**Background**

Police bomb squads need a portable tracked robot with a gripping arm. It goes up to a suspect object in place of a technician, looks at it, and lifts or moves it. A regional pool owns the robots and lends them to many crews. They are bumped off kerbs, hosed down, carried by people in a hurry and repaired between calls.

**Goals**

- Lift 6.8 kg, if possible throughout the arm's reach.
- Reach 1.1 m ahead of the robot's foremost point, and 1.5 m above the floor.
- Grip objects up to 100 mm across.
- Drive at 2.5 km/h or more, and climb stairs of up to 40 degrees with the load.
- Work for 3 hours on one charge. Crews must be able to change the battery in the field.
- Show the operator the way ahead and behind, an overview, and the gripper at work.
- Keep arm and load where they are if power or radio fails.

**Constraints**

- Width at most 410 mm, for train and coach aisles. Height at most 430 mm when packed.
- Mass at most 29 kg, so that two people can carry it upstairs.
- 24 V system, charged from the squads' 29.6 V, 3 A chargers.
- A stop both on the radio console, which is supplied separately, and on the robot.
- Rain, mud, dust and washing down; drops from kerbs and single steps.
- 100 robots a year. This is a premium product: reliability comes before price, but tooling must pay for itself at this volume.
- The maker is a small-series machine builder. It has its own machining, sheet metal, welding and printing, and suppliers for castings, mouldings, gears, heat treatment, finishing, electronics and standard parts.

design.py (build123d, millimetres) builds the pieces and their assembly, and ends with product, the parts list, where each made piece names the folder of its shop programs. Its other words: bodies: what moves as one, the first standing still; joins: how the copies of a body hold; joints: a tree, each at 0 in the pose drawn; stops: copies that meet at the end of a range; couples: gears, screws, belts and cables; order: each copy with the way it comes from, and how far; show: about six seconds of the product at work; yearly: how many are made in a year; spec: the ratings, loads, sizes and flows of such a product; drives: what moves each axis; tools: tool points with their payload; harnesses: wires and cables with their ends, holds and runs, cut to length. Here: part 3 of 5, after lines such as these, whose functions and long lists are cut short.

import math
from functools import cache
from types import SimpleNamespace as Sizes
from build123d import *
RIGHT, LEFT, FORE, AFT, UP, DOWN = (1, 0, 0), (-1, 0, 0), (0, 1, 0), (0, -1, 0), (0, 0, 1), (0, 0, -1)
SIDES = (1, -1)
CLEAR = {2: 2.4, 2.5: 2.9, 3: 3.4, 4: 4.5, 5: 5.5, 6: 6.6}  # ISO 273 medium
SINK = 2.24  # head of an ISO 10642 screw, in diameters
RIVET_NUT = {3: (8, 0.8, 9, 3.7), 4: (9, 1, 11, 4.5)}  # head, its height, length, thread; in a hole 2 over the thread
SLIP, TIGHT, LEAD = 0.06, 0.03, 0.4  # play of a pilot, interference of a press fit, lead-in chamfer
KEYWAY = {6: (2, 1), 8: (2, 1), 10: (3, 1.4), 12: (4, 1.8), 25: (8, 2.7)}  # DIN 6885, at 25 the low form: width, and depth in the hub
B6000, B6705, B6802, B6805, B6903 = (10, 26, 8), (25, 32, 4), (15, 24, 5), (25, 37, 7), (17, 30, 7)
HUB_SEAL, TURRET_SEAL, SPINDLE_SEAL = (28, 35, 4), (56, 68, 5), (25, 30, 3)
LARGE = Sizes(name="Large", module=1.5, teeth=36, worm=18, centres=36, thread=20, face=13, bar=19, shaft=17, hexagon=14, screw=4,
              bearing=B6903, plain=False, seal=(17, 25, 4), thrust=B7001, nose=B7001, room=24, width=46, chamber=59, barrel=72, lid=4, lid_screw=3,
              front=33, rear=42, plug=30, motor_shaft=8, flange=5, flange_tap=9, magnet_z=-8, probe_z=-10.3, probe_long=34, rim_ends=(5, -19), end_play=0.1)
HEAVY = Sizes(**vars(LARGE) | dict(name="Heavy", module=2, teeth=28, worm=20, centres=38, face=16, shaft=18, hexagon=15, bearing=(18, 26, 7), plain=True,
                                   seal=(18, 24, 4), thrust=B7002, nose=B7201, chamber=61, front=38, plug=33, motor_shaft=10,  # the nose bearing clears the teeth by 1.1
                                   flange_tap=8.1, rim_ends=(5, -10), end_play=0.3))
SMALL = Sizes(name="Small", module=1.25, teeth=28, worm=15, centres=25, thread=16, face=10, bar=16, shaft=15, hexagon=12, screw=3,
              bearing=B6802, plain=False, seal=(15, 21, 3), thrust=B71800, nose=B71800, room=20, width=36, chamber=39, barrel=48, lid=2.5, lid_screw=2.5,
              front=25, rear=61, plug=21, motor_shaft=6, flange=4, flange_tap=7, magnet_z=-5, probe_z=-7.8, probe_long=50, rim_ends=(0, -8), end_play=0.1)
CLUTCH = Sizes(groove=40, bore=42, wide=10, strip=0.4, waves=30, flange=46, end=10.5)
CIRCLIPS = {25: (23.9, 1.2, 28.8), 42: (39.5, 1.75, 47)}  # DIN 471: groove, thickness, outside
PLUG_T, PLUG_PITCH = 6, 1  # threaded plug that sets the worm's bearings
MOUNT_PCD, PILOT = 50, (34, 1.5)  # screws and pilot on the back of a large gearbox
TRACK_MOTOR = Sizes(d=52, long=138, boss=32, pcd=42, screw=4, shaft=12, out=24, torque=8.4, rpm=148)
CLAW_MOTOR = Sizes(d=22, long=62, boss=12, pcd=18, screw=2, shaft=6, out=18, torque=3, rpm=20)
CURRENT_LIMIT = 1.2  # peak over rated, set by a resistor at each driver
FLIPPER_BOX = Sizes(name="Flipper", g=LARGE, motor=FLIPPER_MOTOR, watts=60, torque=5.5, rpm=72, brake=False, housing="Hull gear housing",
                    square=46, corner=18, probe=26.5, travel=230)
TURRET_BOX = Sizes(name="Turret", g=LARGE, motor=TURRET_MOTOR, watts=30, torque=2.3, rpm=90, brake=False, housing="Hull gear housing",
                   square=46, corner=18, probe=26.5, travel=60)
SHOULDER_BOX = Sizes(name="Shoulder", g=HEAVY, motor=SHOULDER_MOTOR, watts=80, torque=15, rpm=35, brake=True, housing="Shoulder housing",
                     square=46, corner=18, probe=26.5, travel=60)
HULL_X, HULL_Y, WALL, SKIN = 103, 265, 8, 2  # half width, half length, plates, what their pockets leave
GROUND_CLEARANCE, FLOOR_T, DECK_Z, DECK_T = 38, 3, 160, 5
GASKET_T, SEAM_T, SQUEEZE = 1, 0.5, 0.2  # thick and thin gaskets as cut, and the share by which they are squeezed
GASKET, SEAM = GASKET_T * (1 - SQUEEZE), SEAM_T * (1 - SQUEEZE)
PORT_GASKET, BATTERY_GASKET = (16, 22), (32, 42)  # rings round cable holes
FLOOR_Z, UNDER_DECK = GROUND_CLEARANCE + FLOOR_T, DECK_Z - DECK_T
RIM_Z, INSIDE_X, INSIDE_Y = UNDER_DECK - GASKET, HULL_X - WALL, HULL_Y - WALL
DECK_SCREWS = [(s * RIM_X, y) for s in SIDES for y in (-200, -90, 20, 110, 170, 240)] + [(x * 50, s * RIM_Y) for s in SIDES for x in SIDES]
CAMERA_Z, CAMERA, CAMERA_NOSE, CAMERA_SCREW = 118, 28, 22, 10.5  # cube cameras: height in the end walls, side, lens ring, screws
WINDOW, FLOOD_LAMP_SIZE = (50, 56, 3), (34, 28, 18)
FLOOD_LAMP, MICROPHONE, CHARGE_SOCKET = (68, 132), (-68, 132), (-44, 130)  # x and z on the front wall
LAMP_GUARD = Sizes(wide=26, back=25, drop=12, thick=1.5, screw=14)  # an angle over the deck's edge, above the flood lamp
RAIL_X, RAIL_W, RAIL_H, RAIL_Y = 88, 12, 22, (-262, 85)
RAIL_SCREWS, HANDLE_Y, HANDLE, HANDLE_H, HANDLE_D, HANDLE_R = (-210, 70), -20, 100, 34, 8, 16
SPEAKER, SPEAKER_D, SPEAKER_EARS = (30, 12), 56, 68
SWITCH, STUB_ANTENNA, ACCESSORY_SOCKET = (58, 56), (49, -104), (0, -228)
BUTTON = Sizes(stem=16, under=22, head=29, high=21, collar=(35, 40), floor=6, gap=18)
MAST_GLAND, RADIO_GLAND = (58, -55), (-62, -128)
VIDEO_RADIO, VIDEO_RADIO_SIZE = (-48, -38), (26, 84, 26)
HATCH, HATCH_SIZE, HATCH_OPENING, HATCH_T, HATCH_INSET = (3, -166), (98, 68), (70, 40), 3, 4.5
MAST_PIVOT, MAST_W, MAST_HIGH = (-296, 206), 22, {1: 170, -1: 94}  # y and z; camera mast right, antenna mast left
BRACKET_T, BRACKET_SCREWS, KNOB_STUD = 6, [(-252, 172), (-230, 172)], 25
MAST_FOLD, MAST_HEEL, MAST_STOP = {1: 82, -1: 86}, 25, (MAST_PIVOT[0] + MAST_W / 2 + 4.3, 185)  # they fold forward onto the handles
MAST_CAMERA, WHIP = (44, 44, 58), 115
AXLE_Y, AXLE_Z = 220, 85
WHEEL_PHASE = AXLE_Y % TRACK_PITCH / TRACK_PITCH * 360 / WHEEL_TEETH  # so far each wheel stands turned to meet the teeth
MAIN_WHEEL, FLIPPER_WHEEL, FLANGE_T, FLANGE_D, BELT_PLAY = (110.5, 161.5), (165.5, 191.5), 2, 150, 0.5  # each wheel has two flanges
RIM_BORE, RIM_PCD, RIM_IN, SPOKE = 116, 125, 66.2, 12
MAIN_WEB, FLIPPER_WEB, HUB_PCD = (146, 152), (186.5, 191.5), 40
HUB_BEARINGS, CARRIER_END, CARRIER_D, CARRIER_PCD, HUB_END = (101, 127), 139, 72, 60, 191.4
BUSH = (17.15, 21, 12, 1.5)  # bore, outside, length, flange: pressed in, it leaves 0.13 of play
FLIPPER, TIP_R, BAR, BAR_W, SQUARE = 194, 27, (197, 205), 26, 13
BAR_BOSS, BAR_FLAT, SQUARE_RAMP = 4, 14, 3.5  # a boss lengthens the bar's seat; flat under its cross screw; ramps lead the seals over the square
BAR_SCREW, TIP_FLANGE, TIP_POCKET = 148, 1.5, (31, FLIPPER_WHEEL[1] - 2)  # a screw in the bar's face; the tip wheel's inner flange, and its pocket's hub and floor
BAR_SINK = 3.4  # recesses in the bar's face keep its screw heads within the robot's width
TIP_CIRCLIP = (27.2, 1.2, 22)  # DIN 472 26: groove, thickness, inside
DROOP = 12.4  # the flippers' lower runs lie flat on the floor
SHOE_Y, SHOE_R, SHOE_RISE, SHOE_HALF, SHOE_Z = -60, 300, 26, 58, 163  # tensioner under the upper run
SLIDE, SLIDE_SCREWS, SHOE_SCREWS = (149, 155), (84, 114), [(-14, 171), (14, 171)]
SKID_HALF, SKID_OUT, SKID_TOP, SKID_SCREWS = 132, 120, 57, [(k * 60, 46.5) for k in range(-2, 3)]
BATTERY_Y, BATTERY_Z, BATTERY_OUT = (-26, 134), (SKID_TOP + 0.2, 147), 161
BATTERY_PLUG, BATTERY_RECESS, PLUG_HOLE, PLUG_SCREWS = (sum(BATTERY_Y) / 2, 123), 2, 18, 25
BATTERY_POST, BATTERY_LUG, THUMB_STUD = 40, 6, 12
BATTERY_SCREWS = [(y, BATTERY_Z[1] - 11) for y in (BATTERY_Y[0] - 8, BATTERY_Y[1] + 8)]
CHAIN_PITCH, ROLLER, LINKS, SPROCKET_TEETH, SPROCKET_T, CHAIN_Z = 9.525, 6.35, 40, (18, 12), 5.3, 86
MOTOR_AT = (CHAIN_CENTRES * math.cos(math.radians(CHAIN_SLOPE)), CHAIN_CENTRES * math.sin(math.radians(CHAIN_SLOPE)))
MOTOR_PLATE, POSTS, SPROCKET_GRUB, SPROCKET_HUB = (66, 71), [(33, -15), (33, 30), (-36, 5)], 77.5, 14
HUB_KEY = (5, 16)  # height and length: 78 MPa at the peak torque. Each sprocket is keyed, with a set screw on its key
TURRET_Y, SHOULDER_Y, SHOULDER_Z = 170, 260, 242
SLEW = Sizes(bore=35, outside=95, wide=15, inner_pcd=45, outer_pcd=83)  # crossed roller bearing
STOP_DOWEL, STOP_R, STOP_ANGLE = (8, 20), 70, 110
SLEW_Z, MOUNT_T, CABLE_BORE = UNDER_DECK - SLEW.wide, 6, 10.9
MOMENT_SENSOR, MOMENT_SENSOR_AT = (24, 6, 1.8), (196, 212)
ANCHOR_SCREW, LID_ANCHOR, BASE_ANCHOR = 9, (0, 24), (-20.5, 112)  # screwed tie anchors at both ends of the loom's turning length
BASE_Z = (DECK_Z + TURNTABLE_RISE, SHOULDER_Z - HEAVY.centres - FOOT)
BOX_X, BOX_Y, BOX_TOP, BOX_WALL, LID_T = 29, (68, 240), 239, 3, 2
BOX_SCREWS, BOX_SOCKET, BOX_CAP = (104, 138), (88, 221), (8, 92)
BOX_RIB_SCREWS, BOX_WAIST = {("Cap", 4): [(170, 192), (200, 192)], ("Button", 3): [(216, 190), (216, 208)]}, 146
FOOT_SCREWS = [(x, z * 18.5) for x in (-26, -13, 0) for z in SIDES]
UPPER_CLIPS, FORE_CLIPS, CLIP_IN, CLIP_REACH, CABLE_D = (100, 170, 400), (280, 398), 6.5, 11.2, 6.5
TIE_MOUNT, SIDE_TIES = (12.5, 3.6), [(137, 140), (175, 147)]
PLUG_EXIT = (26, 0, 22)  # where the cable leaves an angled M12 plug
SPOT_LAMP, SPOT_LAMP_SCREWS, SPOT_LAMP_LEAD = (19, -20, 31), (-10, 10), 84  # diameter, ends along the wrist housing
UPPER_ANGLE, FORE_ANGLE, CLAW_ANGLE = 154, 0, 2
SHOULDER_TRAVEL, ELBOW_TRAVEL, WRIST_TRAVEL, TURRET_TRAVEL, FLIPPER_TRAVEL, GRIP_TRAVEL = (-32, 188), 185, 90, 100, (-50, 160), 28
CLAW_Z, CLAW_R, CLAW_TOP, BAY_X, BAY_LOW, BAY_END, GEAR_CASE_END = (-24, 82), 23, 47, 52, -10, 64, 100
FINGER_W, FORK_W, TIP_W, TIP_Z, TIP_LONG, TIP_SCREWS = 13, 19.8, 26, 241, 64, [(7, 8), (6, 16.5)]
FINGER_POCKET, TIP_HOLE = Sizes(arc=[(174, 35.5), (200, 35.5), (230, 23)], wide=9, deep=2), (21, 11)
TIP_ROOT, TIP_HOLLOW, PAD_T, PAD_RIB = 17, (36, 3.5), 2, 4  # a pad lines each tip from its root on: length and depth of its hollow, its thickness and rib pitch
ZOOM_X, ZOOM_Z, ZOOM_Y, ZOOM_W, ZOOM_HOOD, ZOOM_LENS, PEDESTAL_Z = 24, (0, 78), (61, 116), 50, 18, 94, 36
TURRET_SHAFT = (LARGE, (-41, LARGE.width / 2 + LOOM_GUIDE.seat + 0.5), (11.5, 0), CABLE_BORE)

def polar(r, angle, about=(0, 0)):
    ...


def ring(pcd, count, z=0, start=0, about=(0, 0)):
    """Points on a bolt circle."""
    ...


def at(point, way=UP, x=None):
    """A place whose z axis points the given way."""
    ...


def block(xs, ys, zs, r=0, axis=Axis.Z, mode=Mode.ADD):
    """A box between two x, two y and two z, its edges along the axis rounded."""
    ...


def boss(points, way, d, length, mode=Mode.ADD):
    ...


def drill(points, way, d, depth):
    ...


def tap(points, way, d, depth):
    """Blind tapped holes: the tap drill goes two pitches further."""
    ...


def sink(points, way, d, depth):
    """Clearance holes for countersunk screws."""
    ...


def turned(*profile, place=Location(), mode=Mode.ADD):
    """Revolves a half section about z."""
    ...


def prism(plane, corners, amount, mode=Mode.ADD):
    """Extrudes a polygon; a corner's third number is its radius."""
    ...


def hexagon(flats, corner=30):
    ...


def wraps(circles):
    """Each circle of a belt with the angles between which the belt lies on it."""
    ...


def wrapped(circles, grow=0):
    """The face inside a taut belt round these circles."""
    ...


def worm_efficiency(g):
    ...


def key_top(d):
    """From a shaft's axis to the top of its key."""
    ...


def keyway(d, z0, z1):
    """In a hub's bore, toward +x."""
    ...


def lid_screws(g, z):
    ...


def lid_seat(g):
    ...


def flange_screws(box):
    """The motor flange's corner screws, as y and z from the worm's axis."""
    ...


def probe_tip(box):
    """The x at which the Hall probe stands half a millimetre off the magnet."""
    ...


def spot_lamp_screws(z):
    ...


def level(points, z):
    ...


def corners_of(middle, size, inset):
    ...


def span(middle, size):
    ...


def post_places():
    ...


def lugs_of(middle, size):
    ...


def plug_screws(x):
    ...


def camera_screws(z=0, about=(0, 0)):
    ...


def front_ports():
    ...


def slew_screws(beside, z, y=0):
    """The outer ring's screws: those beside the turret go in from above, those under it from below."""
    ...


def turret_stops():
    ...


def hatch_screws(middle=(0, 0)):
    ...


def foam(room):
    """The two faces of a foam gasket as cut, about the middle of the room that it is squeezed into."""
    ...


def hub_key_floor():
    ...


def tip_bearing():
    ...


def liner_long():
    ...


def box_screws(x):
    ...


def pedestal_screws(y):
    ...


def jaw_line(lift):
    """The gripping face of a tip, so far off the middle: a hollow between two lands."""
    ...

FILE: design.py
def make_finger_tip():
    seat_ = 0.1 + PAD_T
    with BuildPart() as tip:
        with BuildSketch(Plane.XY.offset(-TIP_W / 2)):
            with BuildLine():
                Polyline((11, 25), (0, 23), (0, seat_), (TIP_ROOT, seat_))
                add(jaw_line(seat_))
                Line((TIP_LONG, seat_), (TIP_LONG, 8))
                ThreePointArc((TIP_LONG, 8), (35, 13), (11, 25))
            make_face()
        extrude(amount=TIP_W)
        block((-20, TIP_ROOT - 1), (-5, 40), span(0, FINGER_W + 0.1), 3.5, Axis.Y, Mode.SUBTRACT)
        drill(level(TIP_SCREWS, 0), UP, 3.1, TIP_W)
        drill(level(TIP_SCREWS, 0), DOWN, 3, TIP_W)
        drill([(*TIP_HOLE, -TIP_W / 2)], UP, 4.5, TIP_W)
    return tip.part


def make_finger_pad():
    """Ribbed rubber, 70 Shore A. At a friction of 0.7 the two jaws hold 100 N; the rated lift weighs 67."""
    wide, face = TIP_W - 1, jaw_line(0.1)
    with BuildPart() as pad:
        with BuildSketch(Plane.XY.offset(-wide / 2)):
            with BuildLine():
                add([face, jaw_line(0.1 + PAD_T)])
                for x in (TIP_ROOT, TIP_LONG):
                    Line((x, 0.1), (x, 0.1 + PAD_T))
            make_face()
            with Locations(*(face @ (k * PAD_RIB / face.length) for k in range(1, int(face.length / PAD_RIB) + 1))):
                Circle(0.7, mode=Mode.SUBTRACT)
        extrude(amount=wide)
    return pad.part


def zoom_size():
    return ZOOM_W, ZOOM_Z[1] - ZOOM_Z[0]


def zoom_screws(x):
    return [(x, ZOOM_LENS, z) for z in (34, 62)]


def make_zoom_housing():
    top, middle = ZOOM_Y[1], (ZOOM_X, sum(ZOOM_Z) / 2)
    with BuildPart() as housing:
        block(span(ZOOM_X, ZOOM_W), ZOOM_Y, ZOOM_Z, 1, Axis.Y)
        prism(Plane.XY.offset(ZOOM_Z[1]), [(ZOOM_X - 20, top), (ZOOM_X - 20, ZOOM_LENS - 20, 19), (ZOOM_X + 20, ZOOM_LENS - 20, 19), (ZOOM_X + 20, top)], ZOOM_HOOD)
        block(span(ZOOM_X, ZOOM_W - 6), (ZOOM_Y[0] + 4, top), (ZOOM_Z[0] + 3, ZOOM_Z[1] - 3), 10, Axis.Y, Mode.SUBTRACT)
        drill([(ZOOM_X, ZOOM_LENS, ZOOM_Z[1] + 2)], UP, 35, ZOOM_HOOD)
        drill([(ZOOM_X, ZOOM_LENS, ZOOM_Z[1] - 4)], UP, 23, 7)
        drill([(ZOOM_X, top - 14, ZOOM_Z[0])], UP, 12, 4)  # M12 x 1 gland
        sink(pedestal_screws(ZOOM_Y[0] + 4), AFT, 4, 4)
        drill(zoom_screws(ZOOM_X + ZOOM_W / 2), LEFT, CLEAR[3], 3)
        tap([(x, top, z) for x, z in corners_of(middle, zoom_size(), 4)], AFT, 3, 7)
    return housing.part


def make_pedestal():
    with BuildPart() as pedestal:
        turned((0, 0), (40, 0, LEAD), (40, ZOOM_Y[0] - CLAW_TOP, LEAD), (0, ZOOM_Y[0] - CLAW_TOP))
        drill([(6, s * 10, 0) for s in SIDES], UP, CLEAR[4], 20)
    return pedestal.part

# ---------------------------------------------------------------- Bought parts

@cache
def make_screw(kind, d, long):
    """ISO 4762 cap, ISO 7380 button, ISO 10642 countersunk or ISO 4026 set screw."""
    shank = [(0, -long), (d, -long, 0.12 * d)]
    top = {"ISO4762": d, "ISO7380": 0.55 * d}.get(kind, 0)
    with BuildPart() as screw:
        if kind == "ISO4762":
            head = {2: 3.8, 2.5: 4.5}.get(d, 1.5 * d + 1)
            turned(*shank, (d, 0), (head, 0), (head, top, 0.1 * d), (0, top))
        elif kind == "ISO7380":
            turned(*shank, (d, 0), (1.9 * d, 0), (1.9 * d, top), (0, top))
            fillet(screw.edges().group_by(Axis.Z)[-1], 0.47 * d)
        elif kind == "ISO10642":
            turned(*shank, (d, (1 - SINK) * d / 2), (SINK * d, 0), (0, 0))
        else:
            turned(*shank, (d, 0), (0, 0))
        prism(Plane.XY.offset(top), hexagon({"ISO4762": 0.8, "ISO4026": 0.5}.get(kind, 0.62) * d), -0.4 * d, Mode.SUBTRACT)
    return screw.part


def make_sleeve(bore, outside, long):
    with BuildPart() as sleeve:
        turned((bore, 0), (outside, 0), (outside, long), (bore, long))
    return sleeve.part


def ball_track(d, wide):
    return [(d, wide / 2 - 0.6), (d - 1.2, wide / 2), (d, wide / 2 + 0.6)]


def make_inner_ring(bore, outside, wide):
    split = bore + 0.32 * (outside - bore)
    with BuildPart() as inner:
        turned((bore, 0, 0.3), (split, 0), *ball_track(split, wide), (split, wide), (bore, wide, 0.3))
    return inner.part


def make_outer_ring(bore, outside, wide):
    """With the balls and their seals."""
    split, race = bore + 0.32 * (outside - bore) + 0.1, outside - 0.32 * (outside - bore)
    with BuildPart() as outer:
        turned((split, 0.3), (race, 0.3), (race, 0), (outside, 0, 0.3), (outside, wide, 0.3), (race, wide), (race, wide - 0.3), (split, wide - 0.3),
               *ball_track(split, wide)[::-1])
    return outer.part


def make_lip_seal(bore, outside, wide):
    with BuildPart() as seal:
        turned((bore + 1, 0.2), (outside, 0.2), (outside, wide - 0.2), (outside - 1.6, wide - 0.2), (outside - 1.6, 1.1), (bore + 2.4, 1.1),
               (bore + 1.6, wide - 0.5), (bore - SLIP, wide - 0.5), (bore - SLIP, wide - 1.2))
    return seal.part


def make_rivet_nut(d):
    """Drawn before it is set, without the collar that folds behind the wall"""
    head, high, long, thread = RIVET_NUT[d]
    end = high - long
    with BuildPart() as nut:
        turned((d, end), (d + 2, end, LEAD), (d + 2, 0), (head, 0), (head, high), (d + 0.7, high), (d + 0.7, end + thread), (d, end + thread))
    return nut.part


def motor_holes(m, z=0):
    return ring(m.pcd, 4 if m.screw > 2 else 2, z)


def make_motor(m):
    with BuildPart() as motor:
        turned((0, -8), (m.shaft + 0.1, -8), (m.shaft + 0.1, 2), (m.boss - SLIP, 2, 0.3), (m.boss - SLIP, 0), (m.d, 0, LEAD), (m.d, -0.4 * m.long),
               (m.d - 1, -0.4 * m.long), (m.d - 1, 8 - m.long), (m.d - 2, 8 - m.long), (m.d - 2, -m.long, 1), (0, -m.long))
        drill(motor_holes(m), DOWN, m.screw, 2.5 * m.screw)
    return motor.part


def make_motor_shaft(m):
    with BuildPart() as shaft:
        turned((0, -7.9), (m.shaft - 0.02, -7.9), (m.shaft - 0.02, m.out, LEAD), (0, m.out))
        block((0, key_top(m.shaft)), span(0, KEYWAY[m.shaft][0] - 0.02), (4, m.out - LEAD))
    return shaft.part


def make_pin(d, long, lead=0.3):
    with BuildPart() as pin:
        turned((0, 0), (d, 0, lead), (d, long, lead), (0, long))
    return pin.part


def make_flanged_bush(bore, outside, long, flange, oversize):
    with BuildPart() as bush:
        turned((bore, -long), (outside + oversize, -long, 0.3), (outside + oversize, 0), (outside + 3, 0), (outside + 3, flange), (bore, flange, 0.3))
    return bush.part


def make_o_ring():
    """Its 2.4 cord is squeezed to 2 between the flipper shaft and its hub."""
    with BuildPart() as o_ring:
        with BuildSketch(Plane.XZ):
            with Locations(((LARGE.shaft + BUSH[1]) / 4, 0)):
                Circle(1.2)
        revolve(axis=Axis.Z)
    return o_ring.part


def make_circlip(d):
    groove, thick, outside = CIRCLIPS[d]
    with BuildPart() as clip:
        with BuildSketch():
            Circle(outside / 2)
            with Locations(*((s * 4, 1.2 - outside / 2) for s in SIDES)):
                Circle(2.4)
            Circle(groove / 2, mode=Mode.SUBTRACT)
            Rectangle(4, outside, align=(Align.CENTER, Align.MAX), mode=Mode.SUBTRACT)
        extrude(amount=thick)
    return clip.part


def make_bore_circlip():
    groove, thick, inside = TIP_CIRCLIP
    with BuildPart() as clip:
        with BuildSketch():
            Circle(groove / 2)
            Circle(inside / 2, mode=Mode.SUBTRACT)
            with Locations(*((s * 5, 1.4 - inside / 2) for s in SIDES)):
                Circle(2)
            Rectangle(7, groove, align=(Align.CENTER, Align.MAX), mode=Mode.SUBTRACT)
        extrude(amount=thick)
    return clip.part


def make_tolerance_ring():
    """A split ring of spring strip; its waves are drawn free, a tenth into the wheel's bore."""
    with BuildPart() as spring:
        with BuildSketch(Plane.XY.offset(0.1 - CLUTCH.wide / 2)):
            for less, mode in ((0, Mode.ADD), (CLUTCH.strip, Mode.SUBTRACT)):
                Circle(CLUTCH.groove / 2 + CLUTCH.strip - less, mode=mode)
                with PolarLocations(CLUTCH.bore / 2 + 0.1 - 1.8, CLUTCH.waves, 180 / CLUTCH.waves):
                    Circle(1.8 - less, mode=mode)
            Rectangle(CLUTCH.bore, 0.6, align=(Align.MIN, Align.CENTER), mode=Mode.SUBTRACT)
        extrude(amount=CLUTCH.wide - 0.2)
    return spring.part


def pitch_radius(teeth):
    return CHAIN_PITCH / 2 / math.sin(math.pi / teeth)


def make_sprocket(teeth, bore, hub):
    """Teeth centred on z = 0 with a gap on +x, hub below."""
    r = pitch_radius(teeth)
    with BuildPart() as sprocket:
        with BuildSketch(Plane.XY.offset(-SPROCKET_T / 2)):
            Circle(r + 2)
            with PolarLocations(r, teeth):
                add(wrapped([(0, 0, 0.505 * ROLLER), (3, 0, 0.7 * ROLLER)]), mode=Mode.SUBTRACT)
        extrude(amount=SPROCKET_T)
        boss([(0, 0, 0)], DOWN, hub, SPROCKET_HUB)
        drill([(0, 0, -SPROCKET_HUB)], UP, bore, 20)
        keyway(bore, -SPROCKET_HUB, SPROCKET_T)
        drill([(0, 0, SPROCKET_GRUB - CHAIN_Z)], RIGHT, 6, hub)
    return sprocket.part


def make_hub_key():
    with BuildPart() as key:
        block((0, HUB_KEY[0]), span(0, KEYWAY[B6805[0]][0] - 0.02), (0, HUB_KEY[1]), 0.3)
    return key.part


def chain_pins():
    """Anticlockwise from the hub's sprocket."""
    circles = [(0, 0, pitch_radius(SPROCKET_TEETH[0])), (*MOTOR_AT, pitch_radius(SPROCKET_TEETH[1]))]
    (large, a, b), (small, c, d) = wraps(circles)
    on_large, on_small = (b - a) * SPROCKET_TEETH[0] / 360, (d - c) * SPROCKET_TEETH[1] / 360
    run, pins = (LINKS - on_large - on_small) / 2, []
    for s in (k + ((WHEEL_PHASE - a) * SPROCKET_TEETH[0] / 360) % 1 for k in range(LINKS)):
        if s < on_large:
            pins.append(polar(large[2], a + s * 360 / SPROCKET_TEETH[0]))
        elif s < on_large + run:
            pins.append(polar((s - on_large) * CHAIN_PITCH, b + 90, polar(large[2], b)))
        elif s < on_large + run + on_small:
            pins.append(polar(small[2], c + (s - on_large - run) * 360 / SPROCKET_TEETH[1], small))
        else:
            pins.append(polar((s - on_large - run - on_small) * CHAIN_PITCH, d + 90, polar(small[2], d, small)))
    return pins


def make_chain():
    pins = chain_pins()
    links = [Location(((p[0] + q[0]) / 2, (p[1] + q[1]) / 2), math.degrees(math.atan2(q[1] - p[1], q[0] - p[0]))) for p, q in zip(pins, pins[1:] + pins[:1])]
    with BuildPart() as chain:
        boss(level(pins, -3), UP, ROLLER, 6)
        for first, z, high in ((0, 2.9, 8.2), (1, 4.2, 7.4)):
            with BuildSketch(Plane.XY.offset(z), Plane.XY.offset(-z - 1.3)):
                with Locations(*links[first::2]):
                    SlotCenterToCenter(CHAIN_PITCH, high)
            extrude(amount=1.3)
    return chain.part


def make_slewing_ring(inner):
    pcd, (bore, outside) = (SLEW.inner_pcd, (SLEW.bore, 65.9)) if inner else (SLEW.outer_pcd, (66, SLEW.outside))
    with BuildPart() as race:
        vee = [(outside, 4), (outside + 7, 7.5), (outside, 11)] if inner else []
        notch = [] if inner else [(bore, 11), (bore + 7, 7.5), (bore, 4)]
        turned((bore, 0, 0.6), (outside, 0, 0.6), *vee, (outside, SLEW.wide, 0.6), (bore, SLEW.wide, 0.6), *notch)
        drill(ring(pcd, 8, 0, 22.5), UP, CLEAR[4], SLEW.wide)
        drill(ring(pcd, 8, 0, 22.5), UP, 7.6, 4.4)
    return race.part


def gasket_groove(size, place=Location()):
    turned((size[0] - 0.4, 0), (size[1] + 0.4, 0), (size[1] + 0.4, GASKET), (size[0] - 0.4, GASKET), place=place, mode=Mode.SUBTRACT)


def make_battery():
    """As on the hull's right side, with two lugs, and a floating XT60 socket in its back."""
    lug = HULL_X + BATTERY_POST
    with BuildPart() as battery:
        block((HULL_X, BATTERY_OUT), BATTERY_Y, BATTERY_Z, 4, Axis.X)
        chamfer(battery.edges().group_by(Axis.X)[-1], 1.5)
        block((lug, lug + BATTERY_LUG), (BATTERY_SCREWS[0][0] - 6, BATTERY_SCREWS[1][0] + 6), span(BATTERY_SCREWS[0][1], 14), 6, Axis.X)
        drill([(lug, y, z) for y, z in BATTERY_SCREWS], RIGHT, CLEAR[4], BATTERY_LUG)
        drill([(HULL_X, *BATTERY_PLUG)], RIGHT, BATTERY_GASKET[1] + 1, BATTERY_RECESS)
        block((HULL_X, HULL_X + 10.2), span(BATTERY_PLUG[0], 15.9), span(BATTERY_PLUG[1], 8.5), mode=Mode.SUBTRACT)
    return battery.part


def make_battery_plug():
    """XT60 panel plug; its flange lies inside the hull's right side."""
    (y, z), skin = BATTERY_PLUG, HULL_X - SKIN
    with BuildPart() as plug:
        block((skin - 5, skin), span(y, 34), span(z, 23), 4, Axis.X)
        block((skin - 8, HULL_X + 10), span(y, 15.5), span(z, 8.1), 1, Axis.X)
        drill(plug_screws(skin), LEFT, 3, 4.6)
    return plug.part


def make_battery_gasket():
    with BuildPart() as gasket:
        a, b = foam(BATTERY_RECESS)
        turned((BATTERY_GASKET[0], a), (BATTERY_GASKET[1], a), (BATTERY_GASKET[1], b), (BATTERY_GASKET[0], b))
    return gasket.part


def make_thumb_screw():
    """Its head is small enough to pass the cleats of the front flipper's track."""
    with BuildPart() as screw:
        turned((0, -THUMB_STUD), (4, -THUMB_STUD, 0.5), (4, 0), (8, 0), (8, 6), (12, 6, LEAD), (12, 9.5, LEAD), (0, 9.5))
    return screw.part


def make_slab(long, wide, thick):
    with BuildPart() as slab:
        block(span(0, long), span(0, wide), (0, thick), 1)
    return slab.part


def make_radio(size):
    with BuildPart() as radio:
        block(span(0, size[0]), span(0, size[1]), (0, size[2]), 3)
        chamfer(radio.edges().group_by(Axis.Z)[-1], 1.5)
        block((-6, 6), span(0, size[1] + 19), (0, 3), 3)
        drill(level(lugs_of((0, 0), size), 0), UP, CLEAR[3], 3)
    return radio.part


def make_video_radio():
    """With its lid's screw, and a capped SMA port in front."""
    with BuildPart() as radio:
        add(make_radio(VIDEO_RADIO_SIZE))
        turned((0, 0), (5.5, 0), (5.5, 1.5, 1), (0, 1.5), place=Pos(0, -18, VIDEO_RADIO_SIZE[2]))
        prism(Plane(at((7, VIDEO_RADIO_SIZE[1] / 2, 17), FORE)), hexagon(8), 8)
    return radio.part


def make_cube_camera():
    """It looks along z; infrared lamps ring its lens."""
    with BuildPart() as camera:
        block(span(0, CAMERA), span(0, CAMERA), (0, CAMERA), 2)
        turned((0, CAMERA), (CAMERA_NOSE, CAMERA), (CAMERA_NOSE, CAMERA + 7, 0.5), (12, CAMERA + 7), (8, CAMERA + 5), (0, CAMERA + 5))
        drill(ring(17, 8, CAMERA + 7), DOWN, 3, 0.6)
        drill(camera_screws(), UP, CLEAR[3], CAMERA)
    return camera.part


def make_mast_camera():
    """It stands on the mast's top, z = 0, and looks along y; a lug runs down the mast's side."""
    wide, deep, high = MAST_CAMERA
    with BuildPart() as camera:
        block(span(0, wide), span(0, deep), (0, high))
        chamfer(camera.edges(), 3)
        block((RAIL_W / 2, RAIL_W / 2 + 4), span(0, MAST_W), (-29, 0))
        drill([(RAIL_W / 2, 0, -z) for z in (8, 22)], RIGHT, CLEAR[4], 4)
        turned((0, 0), (30, 0), (30, 6, 1), (22, 6), (16, 3), (0, 3), place=at((0, deep / 2, 22), FORE))
        boss([(x, deep / 2, high - 10) for x in (-12, -4, 4, 12)], FORE, 6, 2)
        block(span(0, wide - 12), span(0, deep - 12), (high, high + 1.5), 2)
        for s in SIDES:
            turned((0, 0), (20, 0), (20, 2, 0.6), (5, 2), (5, 1), (0, 1), place=at((s * wide / 2, 0, 22), (s, 0, 0)))
    return camera.part


def make_zoom_camera():
    """A block camera, its side against the housing's left wall."""
    side = ZOOM_X + ZOOM_W / 2 - 3
    with BuildPart() as camera:
        block((ZOOM_X - 17, side), span(ZOOM_LENS, 38), (26, ZOOM_Z[1] - 13), 2)
        turned((0, 0), (26, 0), (26, 9, 1), (20, 9), (14, 7), (0, 7), place=Pos(ZOOM_X, ZOOM_LENS, ZOOM_Z[1] - 13))
        drill(zoom_screws(side), LEFT, 3, 6)
    return camera.part


def make_box_lamp(size, screws, grooved):
    """It shines along z."""
    with BuildPart() as lamp:
        block(span(0, size[0]), span(0, size[1]), (0, size[2]), 3)
        turned((0, -3), (10, -3), (18, 0), (0, 0), place=Pos(0, 0, size[2]), mode=Mode.SUBTRACT)
        drill([(x, 0, 0) for x in span(0, screws)], UP, CLEAR[3], size[2])
        if grooved:
            gasket_groove(PORT_GASKET)
    return lamp.part


def make_spot_lamp():
    """In the wrist housing's frame: it lies along x on the housing's back, on a foot with two screws."""
    d, rear, front = SPOT_LAMP
    back, y = -SMALL.width / 2, -SMALL.centres - 10
    with BuildPart() as lamp:
        turned((0, rear), (d, rear, 1), (d, front, 0.6), (d - 3, front), (8, front - 4), (0, front - 4), place=at((0, y, back - d / 2 - 0.5), RIGHT))
        block(span(0, 32), (y, y + 19), (back - 3, back))
        drill(spot_lamp_screws(back), DOWN, CLEAR[3], 3)
    return lamp.part


def make_speaker():
    with BuildPart() as speaker:
        turned((0, 0), (SPEAKER_D - 4, 0), (SPEAKER_D - 4, 12), (SPEAKER_D, 12), (SPEAKER_D, 22, 2), (0, 22))
        block(span(0, SPEAKER_EARS + 10), (-6, 6), (0, 3), 4)
        drill([(x, 0, 0) for x in span(0, SPEAKER_EARS)], UP, CLEAR[3], 3)
        gasket_groove(PORT_GASKET)
    return speaker.part


def make_panel_unit(*head, bore=0, under=8):
    """A round unit on an M12 x 1 stem; head is its outline above the panel."""
    with BuildPart() as unit:
        turned((bore, -under), (12, -under, 0.6), (12, 0), *head, (bore, head[-1][1]))
    return unit.part


def make_gland(bore):
    with BuildPart() as gland:
        add(make_panel_unit((12, 5), (14.5, 5), (14.5, 15, 2.5), bore=bore, under=6))
        prism(Plane.XY, hexagon(15), 3)
        drill([(0, 0, 0)], UP, bore, 3)
    return gland.part


def make_socket():
    """M12 panel socket to IEC 61076-2-101."""
    with BuildPart() as socket:
        add(make_panel_unit((12, 12, 0.6), under=6))
        prism(Plane.XY, hexagon(15), 3)
    return socket.part


def make_angled_plug():
    """On its socket; the cable leaves along x."""
    with BuildPart() as plug:
        turned((12, 3), (15, 3, 0.5), (15, 14, 0.5), (13, 14), (13, 30, 2.5), (0, 30), (0, 12), (12, 12))
        turned((0, 0), (12, 0), (12, 14), (8.5, PLUG_EXIT[0]), (0, PLUG_EXIT[0]), place=at((0, 0, PLUG_EXIT[2]), RIGHT))
    return plug.part


def make_charge_cap():
    with BuildPart() as cap:
        turned((12, 3), (15, 3, 0.5), (15, 14, 1), (0, 14), (0, 12), (12, 12))
    return cap.part


def make_switch():
    with BuildPart() as switch:
        end, stem, head, high = -BUTTON.under - BUTTON.floor, BUTTON.stem, BUTTON.head, BUTTON.high
        turned((0, end), (stem, end, 0.6), (stem, 0), (22, 0), (22, 9), (head, 9, 1), (head, high, 3), (0, high))
    return switch.part


def make_blanking_cap():
    """Its barb holds the bead under its flange pressed on the panel"""
    with BuildPart() as cap:
        turned((0, -5), (9, -5), (11.2, -3), (10.3, -2.6), (10.3, 0), (13.5, 0), (14.2, -0.8), (15.8, -0.8), (16.5, 0), (17, 0), (17, 3, 0.5), (13, 3), (13, 12, 1.5), (0, 12))
    return cap.part


def make_whip():
    with BuildPart() as whip:
        turned((0, -10), (6, -10, 0.6), (6, 0), (12, 0), (12, 24), (10, 28), (8, WHIP, 2), (0, WHIP))
    return whip.part


def make_knob():
    """DIN 6336 star knob with an M6 stud."""
    with BuildPart() as knob:
        turned((0, -KNOB_STUD), (6, -KNOB_STUD, 0.6), (6, 0), (14, 0), (14, 10), (32, 10), (32, 21, 1.5), (0, 21))
        drill(ring(38, 7, 10), UP, 11, 11)
    return knob.part


def make_clip():
    """A P-clip: its screw is the z axis, the cable runs along y beside the edge that it is screwed to."""
    with BuildPart() as clip:
        block((-5, CLIP_REACH), (-5, 5), (0, 1.2))
        boss([(CLIP_REACH, -5, -CABLE_D / 2)], FORE, CABLE_D + 2.4, 10)
        drill([(CLIP_REACH, -5, -CABLE_D / 2)], FORE, CABLE_D, 10)
        drill([(0, 0, 0)], UP, CLEAR[4], 2)
    return clip.part


def make_tie_mount():
    """The tie passes under its bridge along x."""
    side, high = TIE_MOUNT
    with BuildPart() as mount:
        block(span(0, side), span(0, side), (0, 1.2), 1.5)
        block((-2, 2), (-4, 4), (1.2, high))
        block((-2, 2), (-2.2, 2.2), (1.2, high - 1), mode=Mode.SUBTRACT)
    return mount.part


def make_tie_anchor():
    """The tie passes under its bridge along x; its screw lies toward +y."""
    high = TIE_MOUNT[1]
    with BuildPart() as anchor:
        block((-4.5, 4.5), (-5, ANCHOR_SCREW + 4), (0, 1.5), 1.5)
        block((-2, 2), (-4, 4), (1.5, high))
        block((-2, 2), (-2.2, 2.2), (1.5, high - 0.9), mode=Mode.SUBTRACT)
        drill([(0, ANCHOR_SCREW, 0)], UP, 3.2, 1.5)
    return anchor.part


def make_standoff(d, flats, long, stud):
    """Male and female."""
    with BuildPart() as standoff:
        prism(Plane.XY, hexagon(flats), long)
        boss([(0, 0, 0)], DOWN, d, stud)
        drill([(0, 0, long)], DOWN, d, min(long - 1, 3 * d))
    return standoff.part


def make_slip_ring():
    """Its stator, behind the spindle's end."""
    with BuildPart() as stator:
        turned((0, -19), (22, -19, 0.5), (22, -0.6, 0.5), (8.1, -0.6), (8.1, -12), (0, -12))
    return stator.part


def make_slip_ring_rotor():
    with BuildPart() as rotor:
        turned((0, -11.9), (8, -11.9), (8, 0), (CLAW_MOTOR.d + 0.39, 0), (CLAW_MOTOR.d + 0.39, 5, 0.5), (0, 5))
    return rotor.part


# ---------------------------------------------------------------- Assembly

PLACES, BODIES = {}, {"hull": []}
JOINS, JOINTS, STOPS, COUPLES, DRIVES = [], [], [], [], []
SCREWS = {"Cap": "ISO4762", "Button": "ISO7380", "Countersunk": "ISO10642", "Set": "ISO4026"}


class Bench:
    """Pieces that are put together in order, in a frame of their own."""

    def __init__(self, body, frame=Location(), steps=None):
        self.body, self.frame, self.steps = body, frame, [] if steps is None else steps

    def within(self, frame, body=None):
        return Bench(body or self.body, self.frame * frame, self.steps)

    def aside(self, frame=Location(), body=None):
        return Bench(body or self.body, self.frame * frame)

    def point(self, p):
        return [round(v, 4) for v in (self.frame * Pos(*p)).position]

    def way(self, v):
        return [round(c, 7) for c in (self.frame * Pos(*v)).position - self.frame.position]

    def copy(self, piece, place=Location(), body=None):
        PLACES.setdefault(piece, []).append(self.frame * place)
        name = f"{piece}-{len(PLACES[piece])}"
        BODIES.setdefault(body or self.body, []).append(name)
        return name

    def step(self, names, way=None, travel=60, **words):
        self.steps.append({"put": names, **({"from": self.way(way), "travel": travel} if way else {}), **words})

    def put(self, piece, place=Location(), way=None, travel=60, body=None, join=None, **words):
        """One copy, or one for each place of a list; way is where it comes from."""
        names = [self.copy(piece, p, body) for p in (place if isinstance(place, list) else [place])]
        self.step(names, way, travel, **words)
        JOINS.extend([name, *join] for name in names if join)
        return names if isinstance(place, list) else names[0]

    def screws(self, kind, d, long, points, way, body=None):
        return self.put(f"{kind} screw M{d}x{long}", [at(p, way) for p in points], way, long + 12, body)

    def bearing(self, size, place, way, housing, inner_body, travel=60, shaft=None, outer_body=None):
        name = "Bearing {}x{}x{}".format(*size)
        outer, inner = self.copy(f"{name} outer", place, outer_body), self.copy(f"{name} inner", place, inner_body)
        self.step([outer, inner], way, travel)
        JOINS.extend([rim, seat_, "press"] for rim, seat_ in ((outer, housing), (inner, shaft)) if seat_)
        return outer, inner

    def seal(self, size, place, way, housing, travel=40):
        return self.put("Lip seal {}x{}x{}".format(*size), place, way, travel, join=(housing, "press"))

    def gasket(self, piece, place, way, travel=15, thick=SEAM_T, body=None):
        """It lies on the place's z = 0, drawn as cut and so pressed into both faces."""
        return self.put(f"{piece} gasket", place * Pos(0, 0, -SQUEEZE * thick / 2), way, travel, body)

    def rivet_nuts(self, d, points, way, tube):
        return self.put(f"Rivet nut M{d}", [at(p, way) for p in points], way, 15, join=(tube, "crimp"))

    def take(self, name, other, way=None, travel=60, **words):
        self.steps.append({"group": name, "steps": other.steps})
        self.step([f"@{name}"], way, travel, **words)

    def hinge(self, name, moves, point=(0, 0, 0), axis=UP, span=None, **words):
        JOINTS.append({"name": name, "type": "hinge", "on": self.body, "moves": moves, "at": self.point(point), "axis": self.way(axis), **({"range": list(span)} if span else {}), **words})


def fit_output_bearing(bench, g, place, way, housing, moves, travel):
    """Gives the rings that are pressed on the shaft: a bush has none."""
    if g.plain:
        bench.put(f"{g.name} output bush", place, way, travel, join=(housing, "press"))
        return []
    return [bench.bearing(g.bearing, place, way, housing, moves, travel)[1]]


def build_clutch(gear):
    hub = gear.put("Clutch hub")
    spring = gear.put("Tolerance ring", way=UP, travel=20, join=(hub, "snap"))
    wheel = gear.put("Large worm wheel", way=UP, travel=20, join=(spring, "press"))
    gear.put("Clutch circlip", Pos(0, 0, LARGE.face / 2 + 0.05), UP, 10, join=(hub, "snap"))
    return hub, wheel


def build_gearbox(bench, box, joint, moves, span, sense=1, turn=0, shaft_at=0):
    """A worm gearbox with its motor and angle sensor. The joint turns about sense x z; turn is the output shaft's angle as drawn."""
    g, m, rotor = box.g, box.motor, f"{joint} worm"
    housing = bench.put(box.housing)
    inner = fit_output_bearing(bench, g, at((0, 0, -g.room / 2), DOWN), UP, housing, moves, 60)

    output = bench.aside(Rot(0, 0, turn), moves)
    shaft = output.put(f"{box.name} shaft", Pos(0, 0, shaft_at))
    gear = output.aside()
    hub, wheel = build_clutch(gear) if g is LARGE else 2 * [gear.put(f"{g.name} worm wheel")]
    gear.put("Ring magnet", at((0, 0, g.magnet_z), DOWN), DOWN, 10, join=(hub, "glue"))
    output.take(f"{joint} wheel", gear, DOWN, box.travel)
    JOINS.append([hub, shaft, "glue"])
    bench.take(f"{joint} output", output, UP, box.travel + 20)

    cover = bench.aside()
    lid = cover.put(f"{g.name} gear lid")
    inner += fit_output_bearing(cover, g, Pos(0, 0, g.room / 2), DOWN, lid, moves, 15)
    bench.take(f"{joint} lid", cover, UP, box.travel + 2 * shaft_at)
    bench.screws("Button", g.lid_screw, 8, lid_screws(g, lid_seat(g) + g.lid), UP)
    JOINS.extend([ring_, shaft, "press"] for ring_ in inner)
    # The seals come last, over the shaft's ends: until then the press's sleeves reach both inner rings through the seals' bores
    bench.seal(g.seal, Pos(0, 0, -g.width / 2), DOWN, housing, box.travel)
    bench.seal(g.seal, at((0, 0, g.width / 2), DOWN), UP, lid, box.travel + 2 * shaft_at)

    line = at((0, -g.centres, 0), RIGHT, FORE)  # z along the worm, x toward the wheel
    spin, face = Rot(0, 0, g.teeth * (270 - turn)), -g.rear - g.flange
    drive, along = bench.aside(line), bench.within(line)
    motor, pin = drive.copy(f"{box.name} motor", Pos(0, 0, face)), drive.copy(f"{box.name} motor shaft", Pos(0, 0, face) * spin, rotor)
    drive.step([motor, pin])
    drive.put(f"{box.name} motor flange", Pos(0, 0, face), UP, 30)
    drive.screws("Countersunk", m.screw, 2 * m.screw + 4, motor_holes(m, -g.rear), UP)
    spindle = drive.aside()
    worm = spindle.put(f"{g.name} worm", spin, body=rotor)
    spindle.bearing(g.thrust, Pos(0, 0, -g.rear), DOWN, None, rotor, 12, worm)
    drive.take(rotor, spindle, UP, 25)
    along.take(f"{joint} motor", drive, DOWN, g.rear + g.front, lead=math.pi * g.module, at=along.point((0, 0, 0)))
    along.screws("Cap", g.screw, 2 * g.screw + 4, [(x, y, face) for x, y in flange_screws(box)], DOWN)
    along.bearing(g.nose, at((0, 0, g.front - PLUG_T), DOWN), UP, None, rotor, 25, worm)
    along.put(f"Worm plug M{g.plug}", Pos(0, 0, g.front - PLUG_T), UP, 20)
    probe = along.put(f"Angle probe {g.probe_long}", at((box.probe, box.g.probe_z, probe_tip(box)), DOWN), DOWN, g.rear + m.long, join=(housing, "glue"))

    bench.hinge(joint, moves, axis=(0, 0, sense), span=span)
    along.hinge(rotor, rotor)
    COUPLES.append({"follows": rotor, "drive": joint, "ratio": -sense * g.teeth, "between": [worm, wheel]})
    rated = box.torque * g.teeth * worm_efficiency(g)
    DRIVES.append({"joint": joint, "by": [motor, pin], "rated": int(rated), "peak": int(CURRENT_LIMIT * rated), "speed": round(6 * box.rpm / g.teeth, 1), "brake": box.brake})
    return Sizes(housing=housing, lid=lid, shaft=shaft, motor=motor, probe=probe, along=along, box=box)


def copies(piece, shape):
    return [place * shape for place in PLACES[piece]]


def depth_in_tree(joint):
    return next((1 + depth_in_tree(other) for other in JOINTS if other["moves"] == joint["on"]), 0)


def axle(side, end):
    """The frame of a wheel: z outward along its axle, y up."""
    return at((0, end * AXLE_Y, AXLE_Z), (side, 0, 0), (0, side, 0))


def wheel_turn(driven):
    return Rot(0, 0, WHEEL_PHASE if driven else -WHEEL_PHASE)


def corner_name(side, end):
    return f"{'front' if end > 0 else 'rear'} {'right' if side > 0 else 'left'}"


def flippers_name(end):
    return f"{'front' if end > 0 else 'rear'} flippers"


def build_hub(bench, wheel, driven):
    """A hollow hub in its carrier. It is pressed into the outer bearing while a sleeve backs that inner ring; the inner bearing follows, pushed on both its rings."""
    unit = bench.aside()
    carrier = unit.put("Bearing carrier", Pos(0, 0, HULL_X))
    unit.seal(HUB_SEAL, at((0, 0, CARRIER_END), DOWN), UP, carrier, 10)
    inner = unit.bearing(B6805, Pos(0, 0, HUB_BEARINGS[1]), DOWN, carrier, wheel, 40)[1]
    hub = UNITS["hub", wheel] = unit.put("Drive hub" if driven else "Idler hub", wheel_turn(driven), UP, 80, wheel, (inner, "press"))
    unit.put("Bearing spacer", Pos(0, 0, HUB_BEARINGS[0] + B6805[2]), DOWN, 65)
    unit.bearing(B6805, Pos(0, 0, HUB_BEARINGS[0]), DOWN, carrier, wheel, 45, hub)
    unit.put("Circlip", Pos(0, 0, HUB_BEARINGS[0] - 1.25), DOWN, 40, wheel, (hub, "snap"))
    bench.gasket("Carrier", Pos(0, 0, HULL_X), UP, 110)
    bench.take(f"{wheel} hub", unit, UP, 140)
    bench.screws("Cap", 5, 12, ring(CARRIER_PCD, 4, HULL_X + 5), UP)
    JOINTS.append({"name": wheel, "type": "hinge", "on": "hull", "moves": wheel, "at": bench.point((0, 0, MAIN_WEB[0])), "axis": LEFT})


def build_chain_drive(bench, wheel):
    rotor, m = f"{wheel} motor", TRACK_MOTOR
    hub = bench.within(wheel_turn(True), wheel)
    hub.put("Hub key", Pos(hub_key_floor(), 0, CHAIN_Z - SPROCKET_HUB), RIGHT, 10)
    large = hub.put("Hub sprocket", Pos(0, 0, CHAIN_Z), DOWN, 30)  # flush with the hub's end
    hub.screws("Set", 6, 6, [(key_top(B6805[0]) + 6, 0, SPROCKET_GRUB)], RIGHT)
    roller = max(chain_pins())
    spin = Rot(0, 0, math.degrees(math.atan2(roller[1] - MOTOR_AT[1], roller[0] - MOTOR_AT[0])))
    unit = bench.aside(Pos(*MOTOR_AT, 0))
    motor, shaft = unit.copy("Track motor", Pos(0, 0, MOTOR_PLATE[0]) * Rot(0, 0, 45)), unit.copy("Track motor shaft", Pos(0, 0, MOTOR_PLATE[0]) * spin, rotor)
    unit.step([motor, shaft])
    unit.put("Motor plate", Pos(0, 0, MOTOR_PLATE[0]), UP, 30)
    unit.screws("Countersunk", 4, 12, ring(m.pcd, 4, MOTOR_PLATE[1], 45), UP)
    small = unit.put("Motor sprocket", Pos(0, 0, CHAIN_Z) * spin, UP, 25, rotor)
    unit.within(spin).screws("Set", 6, 6, [(key_top(m.shaft) + 6, 0, SPROCKET_GRUB)], RIGHT, rotor)
    bench.put("Motor post", [Pos(*p, MOTOR_PLATE[1]) for p in post_places()], DOWN, 30)
    bench.take(rotor, unit, DOWN, 40)
    bench.screws("Cap", 5, 35, level(post_places(), MOTOR_PLATE[0]), DOWN)
    chain = bench.put("Chain", Pos(0, 0, CHAIN_Z), in_place="opened")  # closed by its connecting link
    JOINTS.append({"name": rotor, "type": "hinge", "on": "hull", "moves": rotor, "at": unit.point((0, 0, CHAIN_Z)), "axis": LEFT})
    COUPLES.append({"follows": rotor, "drive": wheel, "between": [small, large], "belt": chain})
    ratio = SPROCKET_TEETH[0] / SPROCKET_TEETH[1]
    DRIVES.append({"joint": wheel, "by": [motor, shaft], "rated": round(0.95 * m.torque * ratio), "peak": round(1.9 * m.torque * ratio), "speed": round(6 * m.rpm / ratio), "brake": True})
    return Sizes(motor=motor, bench=unit)


def build_side(hull, side):
    """A side plate with both its hubs, its track drive and one flipper drive."""
    plate = hull.aside()
    plate.put("Right side plate" if side > 0 else "Left side plate", join=("Floor-1", "glue"))
    driven, idle = plate.within(axle(side, -side)), plate.within(axle(side, side))
    build_hub(driven, f"{corner_name(side, -side)} wheel", True)
    UNITS["track", side] = build_chain_drive(driven, f"{corner_name(side, -side)} wheel")
    middle, name = INSIDE_X - LARGE.width / 2, flippers_name(side)
    gearbox = idle.aside(at((0, 0, middle), DOWN, RIGHT))
    UNITS[name] = build_gearbox(gearbox, FLIPPER_BOX, name, name, [a + DROOP for a in FLIPPER_TRAVEL], -1, DROOP, middle)
    idle.take(f"{name} gearbox", gearbox, DOWN, 130)
    idle.screws("Countersunk", 5, 16, ring(MOUNT_PCD, 4, HULL_X, 45), UP)
    build_hub(idle, f"{corner_name(side, side)} wheel", False)
    return plate


def build_end(hull, end):
    wall = hull.aside(at((0, end * INSIDE_Y, 0), (0, end, 0), (-end, 0, 0)))
    plate = wall.put("Front wall" if end > 0 else "Rear wall")
    JOINS.extend([plate, f"{other}-1", "glue"] for other in ("Right side plate", "Left side plate", "Floor"))
    wall.gasket("Camera", Pos(0, CAMERA_Z, -SEAM), DOWN)
    UNITS["camera", end] = wall.put("Camera", Pos(0, CAMERA_Z, -SEAM - CAMERA), DOWN, 15)
    wall.screws("Cap", 3, 35, camera_screws(-SEAM - CAMERA, (0, CAMERA_Z)), DOWN)
    if end < 0:
        wall.gasket("Window", Pos(0, CAMERA_Z, WALL), UP)
        wall.put("Camera window", Pos(0, CAMERA_Z, WALL + SEAM), UP, 10)
        wall.screws("Button", 3, 8, level(corners_of((0, CAMERA_Z), WINDOW, 6), WALL + SEAM + WINDOW[2]), UP)
    else:  # the front lens lies flush, for the upper arm comes down before it
        wall.gasket("Port", Pos(-FLOOD_LAMP[0], FLOOD_LAMP[1], WALL), UP, thick=GASKET_T)
        wall.put("Flood lamp", Pos(-FLOOD_LAMP[0], FLOOD_LAMP[1], WALL), UP, 10)
        wall.screws("Cap", 3, 25, [(s * 13 - FLOOD_LAMP[0], FLOOD_LAMP[1], WALL + FLOOD_LAMP_SIZE[2]) for s in SIDES], UP)
        UNITS["wall tie"] = wall.put("Tie mount", at((40, 144, 0), DOWN, FORE), DOWN, 15, join=("Front wall-1", "glue"))
        microphone, charge = (Pos(x, z, WALL) for x, z, _ in front_ports())
        wall.put("Microphone", microphone, UP, 25)
        UNITS["charge socket"] = wall.put("Charge socket", charge, UP, 15)
        wall.put("Charge cap", charge, UP, 15)
    hull.take("front end" if end > 0 else "rear end", wall, (0, end, 0), 60)


def battery_flank(hull, side):
    """The left pack is the right one turned round."""
    return hull.within(Pos(0, BATTERY_PLUG[0]) * Rot(0, 0, 90 - 90 * side) * Pos(0, -BATTERY_PLUG[0]))


def fit_battery_plug(flank, plate):
    flank.put("Battery plug", way=LEFT, travel=20, join=(plate, "glue"))
    flank.screws("Button", 3, 6, plug_screws(HULL_X), RIGHT)
    flank.put("Battery gasket", at((HULL_X, *BATTERY_PLUG), RIGHT), RIGHT, 20, join=(plate, "glue"))
    return flank.put("Battery post", [at((HULL_X, *p), RIGHT) for p in BATTERY_SCREWS], RIGHT, 20)[-1]


def fit_battery(flank):
    flank.put("Battery", way=RIGHT, travel=110)
    flank.put("Thumb screw", [at((HULL_X + BATTERY_POST + BATTERY_LUG, *p), RIGHT) for p in BATTERY_SCREWS], RIGHT, 25)


def fit_track(hull, kind, place, side, travel, body=None):
    unit = hull.aside(place, body)
    band = unit.put(f"{kind} cord band")
    track = unit.put(f"{kind} track", join=(band, "overmould"), in_place="poured")
    hull.take(track.lower(), unit, (side, 0, 0), travel)
    return track

def build_tracks(hull, side):
    """Wheels, tensioner, main track and both flippers of one side."""
    flank = hull.within(at((0, 0, 0), (side, 0, 0), (0, side, 0)))
    flank.put("Skid", way=UP, travel=110)
    flank.screws("Cap", 4, 25, level(SKID_SCREWS, SKID_OUT), UP)
    post = flank.within(Pos(side * SHOE_Y, 0, 0))
    post.put("Tensioner block", way=UP, travel=110)
    slide = post.aside()
    slide.put("Tensioner shoe")
    slide.put("Tensioner slide", Pos(0, 0, SLIDE[0]), UP, 10)
    slide.screws("Button", 5, 20, level(SHOE_SCREWS, SLIDE[1]), UP)
    post.take(f"tensioner {side}", slide, UP, 100)
    post.screws("Cap", 6, 60, [(0, y, SLIDE[1]) for y in SLIDE_SCREWS], UP)
    mains = {}
    for end in SIDES:
        corner = hull.within(axle(side, end) * wheel_turn(side != end), f"{corner_name(side, end)} wheel")
        wheel = corner.aside()
        mains[end] = wheel.put("Main wheel")
        wheel.put("Wheel flange", Pos(0, 0, MAIN_WHEEL[0] - FLANGE_T), DOWN, 10)
        wheel.screws("Button", 4, 10, ring(RIM_PCD, 4, MAIN_WHEEL[0] - FLANGE_T), DOWN)
        corner.take(corner.body, wheel, UP, 110)
        corner.screws("Cap", 5, 12, ring(HUB_PCD, 4, MAIN_WEB[1]), UP)
    track = fit_track(hull, "Main", at((min(side * z for z in MAIN_WHEEL) + BELT_PLAY, 0, AXLE_Z), RIGHT), side, 110)
    COUPLES.append({"follows": f"{corner_name(side, side)} wheel", "drive": f"{corner_name(side, -side)} wheel", "between": [mains[side], mains[-side]], "belt": track})
    for end in SIDES:
        name, flippers = corner_name(side, end), flippers_name(end)
        corner = hull.within(axle(side, end) * wheel_turn(side != end), f"{name} wheel")
        for z in (MAIN_WHEEL[1], FLIPPER_WHEEL[0] - FLANGE_T):
            corner.put("Wheel flange", Pos(0, 0, z), UP, 60)
        root = corner.put("Flipper wheel", way=UP, travel=60)
        near = (min if end > 0 else max)(side * z for z in FLIPPER_WHEEL) + end * BELT_PLAY
        track = fit_track(hull, "Flipper", Pos(near, 0, 0) * axle(end, end) * Rot(0, 0, -DROOP), side, 60, flippers)
        corner.put("Wheel flange", Pos(0, 0, FLIPPER_WHEEL[1]), UP, 30)
        corner.screws("Button", 4, 40, ring(RIM_PCD, 4, FLIPPER_WHEEL[1] + FLANGE_T), UP)
        corner.put("O-ring", Pos(0, 0, HUB_END - BUSH[2] - 1.6), UP, 35)
        corner.put("Flipper bush", Pos(0, 0, HUB_END), UP, 30, join=(UNITS["hub", corner.body], "press"))
        arm = hull.within(axle(side, end) * Rot(0, 0, -DROOP if side == end else 180 + DROOP), flippers)
        tip = arm.aside(Pos(FLIPPER, 0, 0))
        idler = tip.put("Tip wheel", body=f"{name} tip")
        inner = tip.bearing(B6000, Pos(0, 0, tip_bearing()), DOWN, idler, flippers, 25, outer_body=f"{name} tip")[1]
        tip.put("Tip circlip", Pos(0, 0, tip_bearing() - TIP_CIRCLIP[1] - 0.05), DOWN, 20, f"{name} tip", (idler, "snap"))
        tip.put("Tip axle", way=UP, travel=30, join=(inner, "press"))
        tip.put("Washer", Pos(0, 0, tip_bearing() - 1.6), DOWN, 20)
        tip.screws("Button", 6, 10, [(0, 0, tip_bearing() - 1.6)], DOWN)
        arm.take(f"{name} tip", tip, path=[arm.way((-50, 0, 0)), arm.way((0, 0, 50))])
        arm.put("Flipper bar", Pos(0, 0, BAR[0]), UP, 20)
        arm.screws("Cap", 4, 20, [(0, BAR_FLAT, sum(BAR) / 2)], FORE)
        arm.screws("Button", 6, 16, [(FLIPPER, 0, BAR[1] - BAR_SINK)], UP)
        arm.screws("Button", 5, 8, [(BAR_SCREW, 0, BAR[1] - BAR_SINK)], UP)
        JOINTS.append({"name": f"{name} tip", "type": "hinge", "on": flippers, "moves": f"{name} tip", "at": tip.point((0, 0, tip_bearing())), "axis": LEFT})
        COUPLES.append({"follows": f"{name} tip", "drive": f"{name} wheel", "between": [idler, root], "belt": track})


def fit_anchor(bench):
    anchor = bench.put("Tie anchor", way=UP, travel=15)
    bench.screws("Button", 3, 6, [(0, ANCHOR_SCREW, 1.5)], UP)
    return anchor


def build_turret(deck):
    """The slewing bearing, the shoulder's gearbox above the deck, and the turret's below it."""
    centre = deck.within(Pos(0, TURRET_Y, 0))
    top = deck.aside(body="turret")
    gearbox = top.aside(at((0, SHOULDER_Y, SHOULDER_Z), RIGHT))
    UNITS["shoulder"] = build_gearbox(gearbox, SHOULDER_BOX, "shoulder", "upper arm", [a - UPPER_ANGLE for a in SHOULDER_TRAVEL], 1, UPPER_ANGLE)
    top.take("shoulder gearbox", gearbox)
    base = top.aside()
    channel = base.put("Turret base")
    base.put("Stop dowel", at((0, TURRET_Y + STOP_R, BASE_Z[1]), DOWN), DOWN, 20, join=(channel, "press"))
    base.put("Moment sensor", at((-HEAVY.width / 2 - 0.1, *MOMENT_SENSOR_AT), RIGHT), RIGHT, 15, join=(channel, "glue"))
    UNITS["turret tie"] = fit_anchor(base.within(Pos(*BASE_ANCHOR, BASE_Z[1])))
    top.take("turret base", base, DOWN, 40)
    top.screws("Countersunk", 5, 20, [(z, SHOULDER_Y + x, BASE_Z[0]) for x, z in FOOT_SCREWS], DOWN)
    box = top.aside()
    box.put("Turret box")
    for s in SIDES:
        UNITS["box socket", s] = box.put("Socket 6-way" if s > 0 else "Socket 17-way", at((s * BOX_X, *BOX_SOCKET), (s, 0, 0)), (s, 0, 0), 15)
    top.take("turret box", box, UP, 110)
    for s in SIDES:
        top.screws("Button", 4, 10, box_screws(s * BOX_X), (s, 0, 0))
        for (kind, d), places in BOX_RIB_SCREWS.items():
            top.screws(kind, d, 6, [(s * BOX_X, *p) for p in places], (s, 0, 0))
    centre.seal(TURRET_SEAL, at((0, 0, DECK_Z), DOWN), UP, "Deck-1", 10)
    centre.step([centre.copy("Slewing bearing outer", Pos(0, 0, SLEW_Z)), centre.copy("Slewing bearing inner", Pos(0, 0, SLEW_Z), "turret")], DOWN, 20)
    centre.screws("Cap", 4, 16, slew_screws(False, SLEW_Z + 4.4), DOWN)
    table = centre.put("Turntable", Pos(0, 0, UNDER_DECK) * Rot(0, 0, 90), UP, 30, "turret")
    deck.take("turret", top, UP, 30)
    centre.screws("Cap", 4, 35, ring(SLEW.inner_pcd, 8, SLEW_Z + 4.4, 22.5), DOWN, "turret")
    under = centre.aside()
    drive = under.within(at((0, 0, SLEW_Z - MOUNT_T - LARGE.width / 2), DOWN, FORE))
    UNITS["turret"] = build_gearbox(drive, TURRET_BOX, "turret", "turret", (-TURRET_TRAVEL, TURRET_TRAVEL), -1)
    under.put("Turret mount", Pos(0, 0, SLEW_Z - MOUNT_T), UP, 30)
    end = TURRET_SHAFT[1][1]
    drive.put("Loom liner", at((0, 0, end), DOWN), UP, liner_long() + 5, "turret", (UNITS["turret"].shaft, "press"))
    drive.put("Loom guide", Pos(0, 0, end), UP, 15, "turret", (UNITS["turret"].shaft, "press"))
    UNITS["lid tie"] = fit_anchor(drive.within(Pos(*LID_ANCHOR, lid_seat(LARGE) + LARGE.lid) * Rot(0, 0, 90)))
    under.screws("Countersunk", 5, 16, ring(MOUNT_PCD, 4, SLEW_Z - 1, 45), UP)
    deck.take("turret gearbox", under, DOWN, 40)
    JOINS.append([UNITS["turret"].shaft, table, "press"])
    centre.screws("Countersunk", 4, 25, slew_screws(True, DECK_Z), UP)
    deck.screws("Cap", 5, 6, level(turret_stops(), DECK_Z), UP)


def build_deck(hull):
    deck = hull.aside()
    top = deck.within(Pos(0, 0, DECK_Z))
    top.put("Deck")
    build_turret(deck)
    for s in SIDES:
        top.put("Rail", Pos(s * RAIL_X, 0, 0), UP, 30)
        top.put("Sealing washer", [Pos(s * RAIL_X, y, -DECK_T - 1) for y in (*RAIL_SCREWS, *span(HANDLE_Y, HANDLE))], DOWN, 10)
        top.screws("Button", 5, 16, [(s * RAIL_X, y, -DECK_T - 1) for y in RAIL_SCREWS], DOWN)
        grip = top.aside(Pos(s * RAIL_X, HANDLE_Y, RAIL_H))
        handle = grip.put("Handle")
        grip.put("Handle ferrule", [Pos(0, y, 0) for y in span(0, HANDLE)], DOWN, 10, join=(handle, "glue"))
        top.take(f"handle {s}", grip, UP, 30)
        top.screws("Cap", 5, 35, [(s * RAIL_X, y, -DECK_T - 1) for y in span(HANDLE_Y, HANDLE)], DOWN)
    top.put("Grommet", at((*SPEAKER, -DECK_T), DOWN), DOWN, 15, join=("Deck-1", "press"))
    top.gasket("Port", Pos(*SPEAKER), UP, thick=GASKET_T)
    top.put("Speaker", Pos(*SPEAKER), UP, 30)
    top.put("Video radio", Pos(*VIDEO_RADIO), UP, 30)
    top.screws("Button", 3, 8, level([(x, SPEAKER[1]) for x in span(SPEAKER[0], SPEAKER_EARS)] + lugs_of(VIDEO_RADIO, VIDEO_RADIO_SIZE), 3), UP)
    top.put("Stop collar", Pos(*SWITCH), UP, 30)
    top.put("Main switch", Pos(*SWITCH, BUTTON.floor), UP, 40)
    top.put("Stub antenna", Pos(*STUB_ANTENNA), UP, 30)
    UNITS["mast gland"], UNITS["radio gland"] = top.put("Cable gland", [Pos(*MAST_GLAND), Pos(*RADIO_GLAND)], UP, 30)
    top.put("Accessory socket", Pos(*ACCESSORY_SOCKET), UP, 20)
    top.screws("Button", 5, 8, [(*ACCESSORY_SOCKET, 3)], UP)
    hull.gasket("Deck", Pos(0, 0, RIM_Z), UP, 60, GASKET_T)
    hull.take("deck", deck, UP, 130)
    hull.screws("Button", 4, 12, level(DECK_SCREWS, DECK_Z), UP)
    guard = hull.within(Pos(FLOOD_LAMP[0], HULL_Y, DECK_Z))
    guard.put("Lamp guard", way=UP, travel=20)
    guard.screws("Button", 4, 6, [(0, -LAMP_GUARD.screw, LAMP_GUARD.thick)], UP)
    hull.put("Hatch gasket", Pos(*HATCH, DECK_Z), UP, 70)
    hull.put("Hatch", Pos(*HATCH, DECK_Z), UP, 70)
    hull.screws("Button", 3, 8, level(hatch_screws(HATCH), DECK_Z + HATCH_T), UP)


def build_mast(hull, side):
    out, face = (side, 0, 0), RAIL_X + RAIL_W / 2
    outer, inner = (at((side * (RAIL_X + s * (RAIL_W + BRACKET_T) / 2) - BRACKET_T / 2, 0, 0), RIGHT) for s in SIDES)
    bracket = hull.put("Mast bracket", outer, UP, 60)
    stop = hull.screws("Cap", 5, 6, [(side * face, *MAST_STOP)], (-side, 0, 0))[0]
    hull.put("Mast clamp", inner, UP, 60)
    hull.screws("Button", 5, 25, [(side * (face + BRACKET_T), y, z) for y, z in BRACKET_SCREWS], out)
    mast = hull.within(Location(), "camera mast" if side > 0 else "antenna mast")
    UNITS["mast", side] = mast.put(mast.body.capitalize(), at((side * RAIL_X, *MAST_PIVOT), RIGHT), UP, 40)
    hull.put("Mast knob", at((side * (face + BRACKET_T), *MAST_PIVOT), out), out, 35)
    hull.hinge(mast.body, mast.body, (side * RAIL_X, *MAST_PIVOT), LEFT, (0, MAST_FOLD[side]), holds_by=[bracket, UNITS["mast", side]])
    STOPS.append({"joint": mast.body, "at": 0, "between": [UNITS["mast", side], stop]})
    top = mast.within(Pos(side * RAIL_X, MAST_PIVOT[0], MAST_PIVOT[1] + MAST_HIGH[side]))
    if side > 0:
        top.put("Mast camera", way=UP, travel=40)
        top.screws("Button", 4, 16, [(RAIL_W / 2 + 4, 0, -z) for z in (8, 22)], RIGHT)
    else:
        top.put("Whip antenna", way=UP, travel=20)
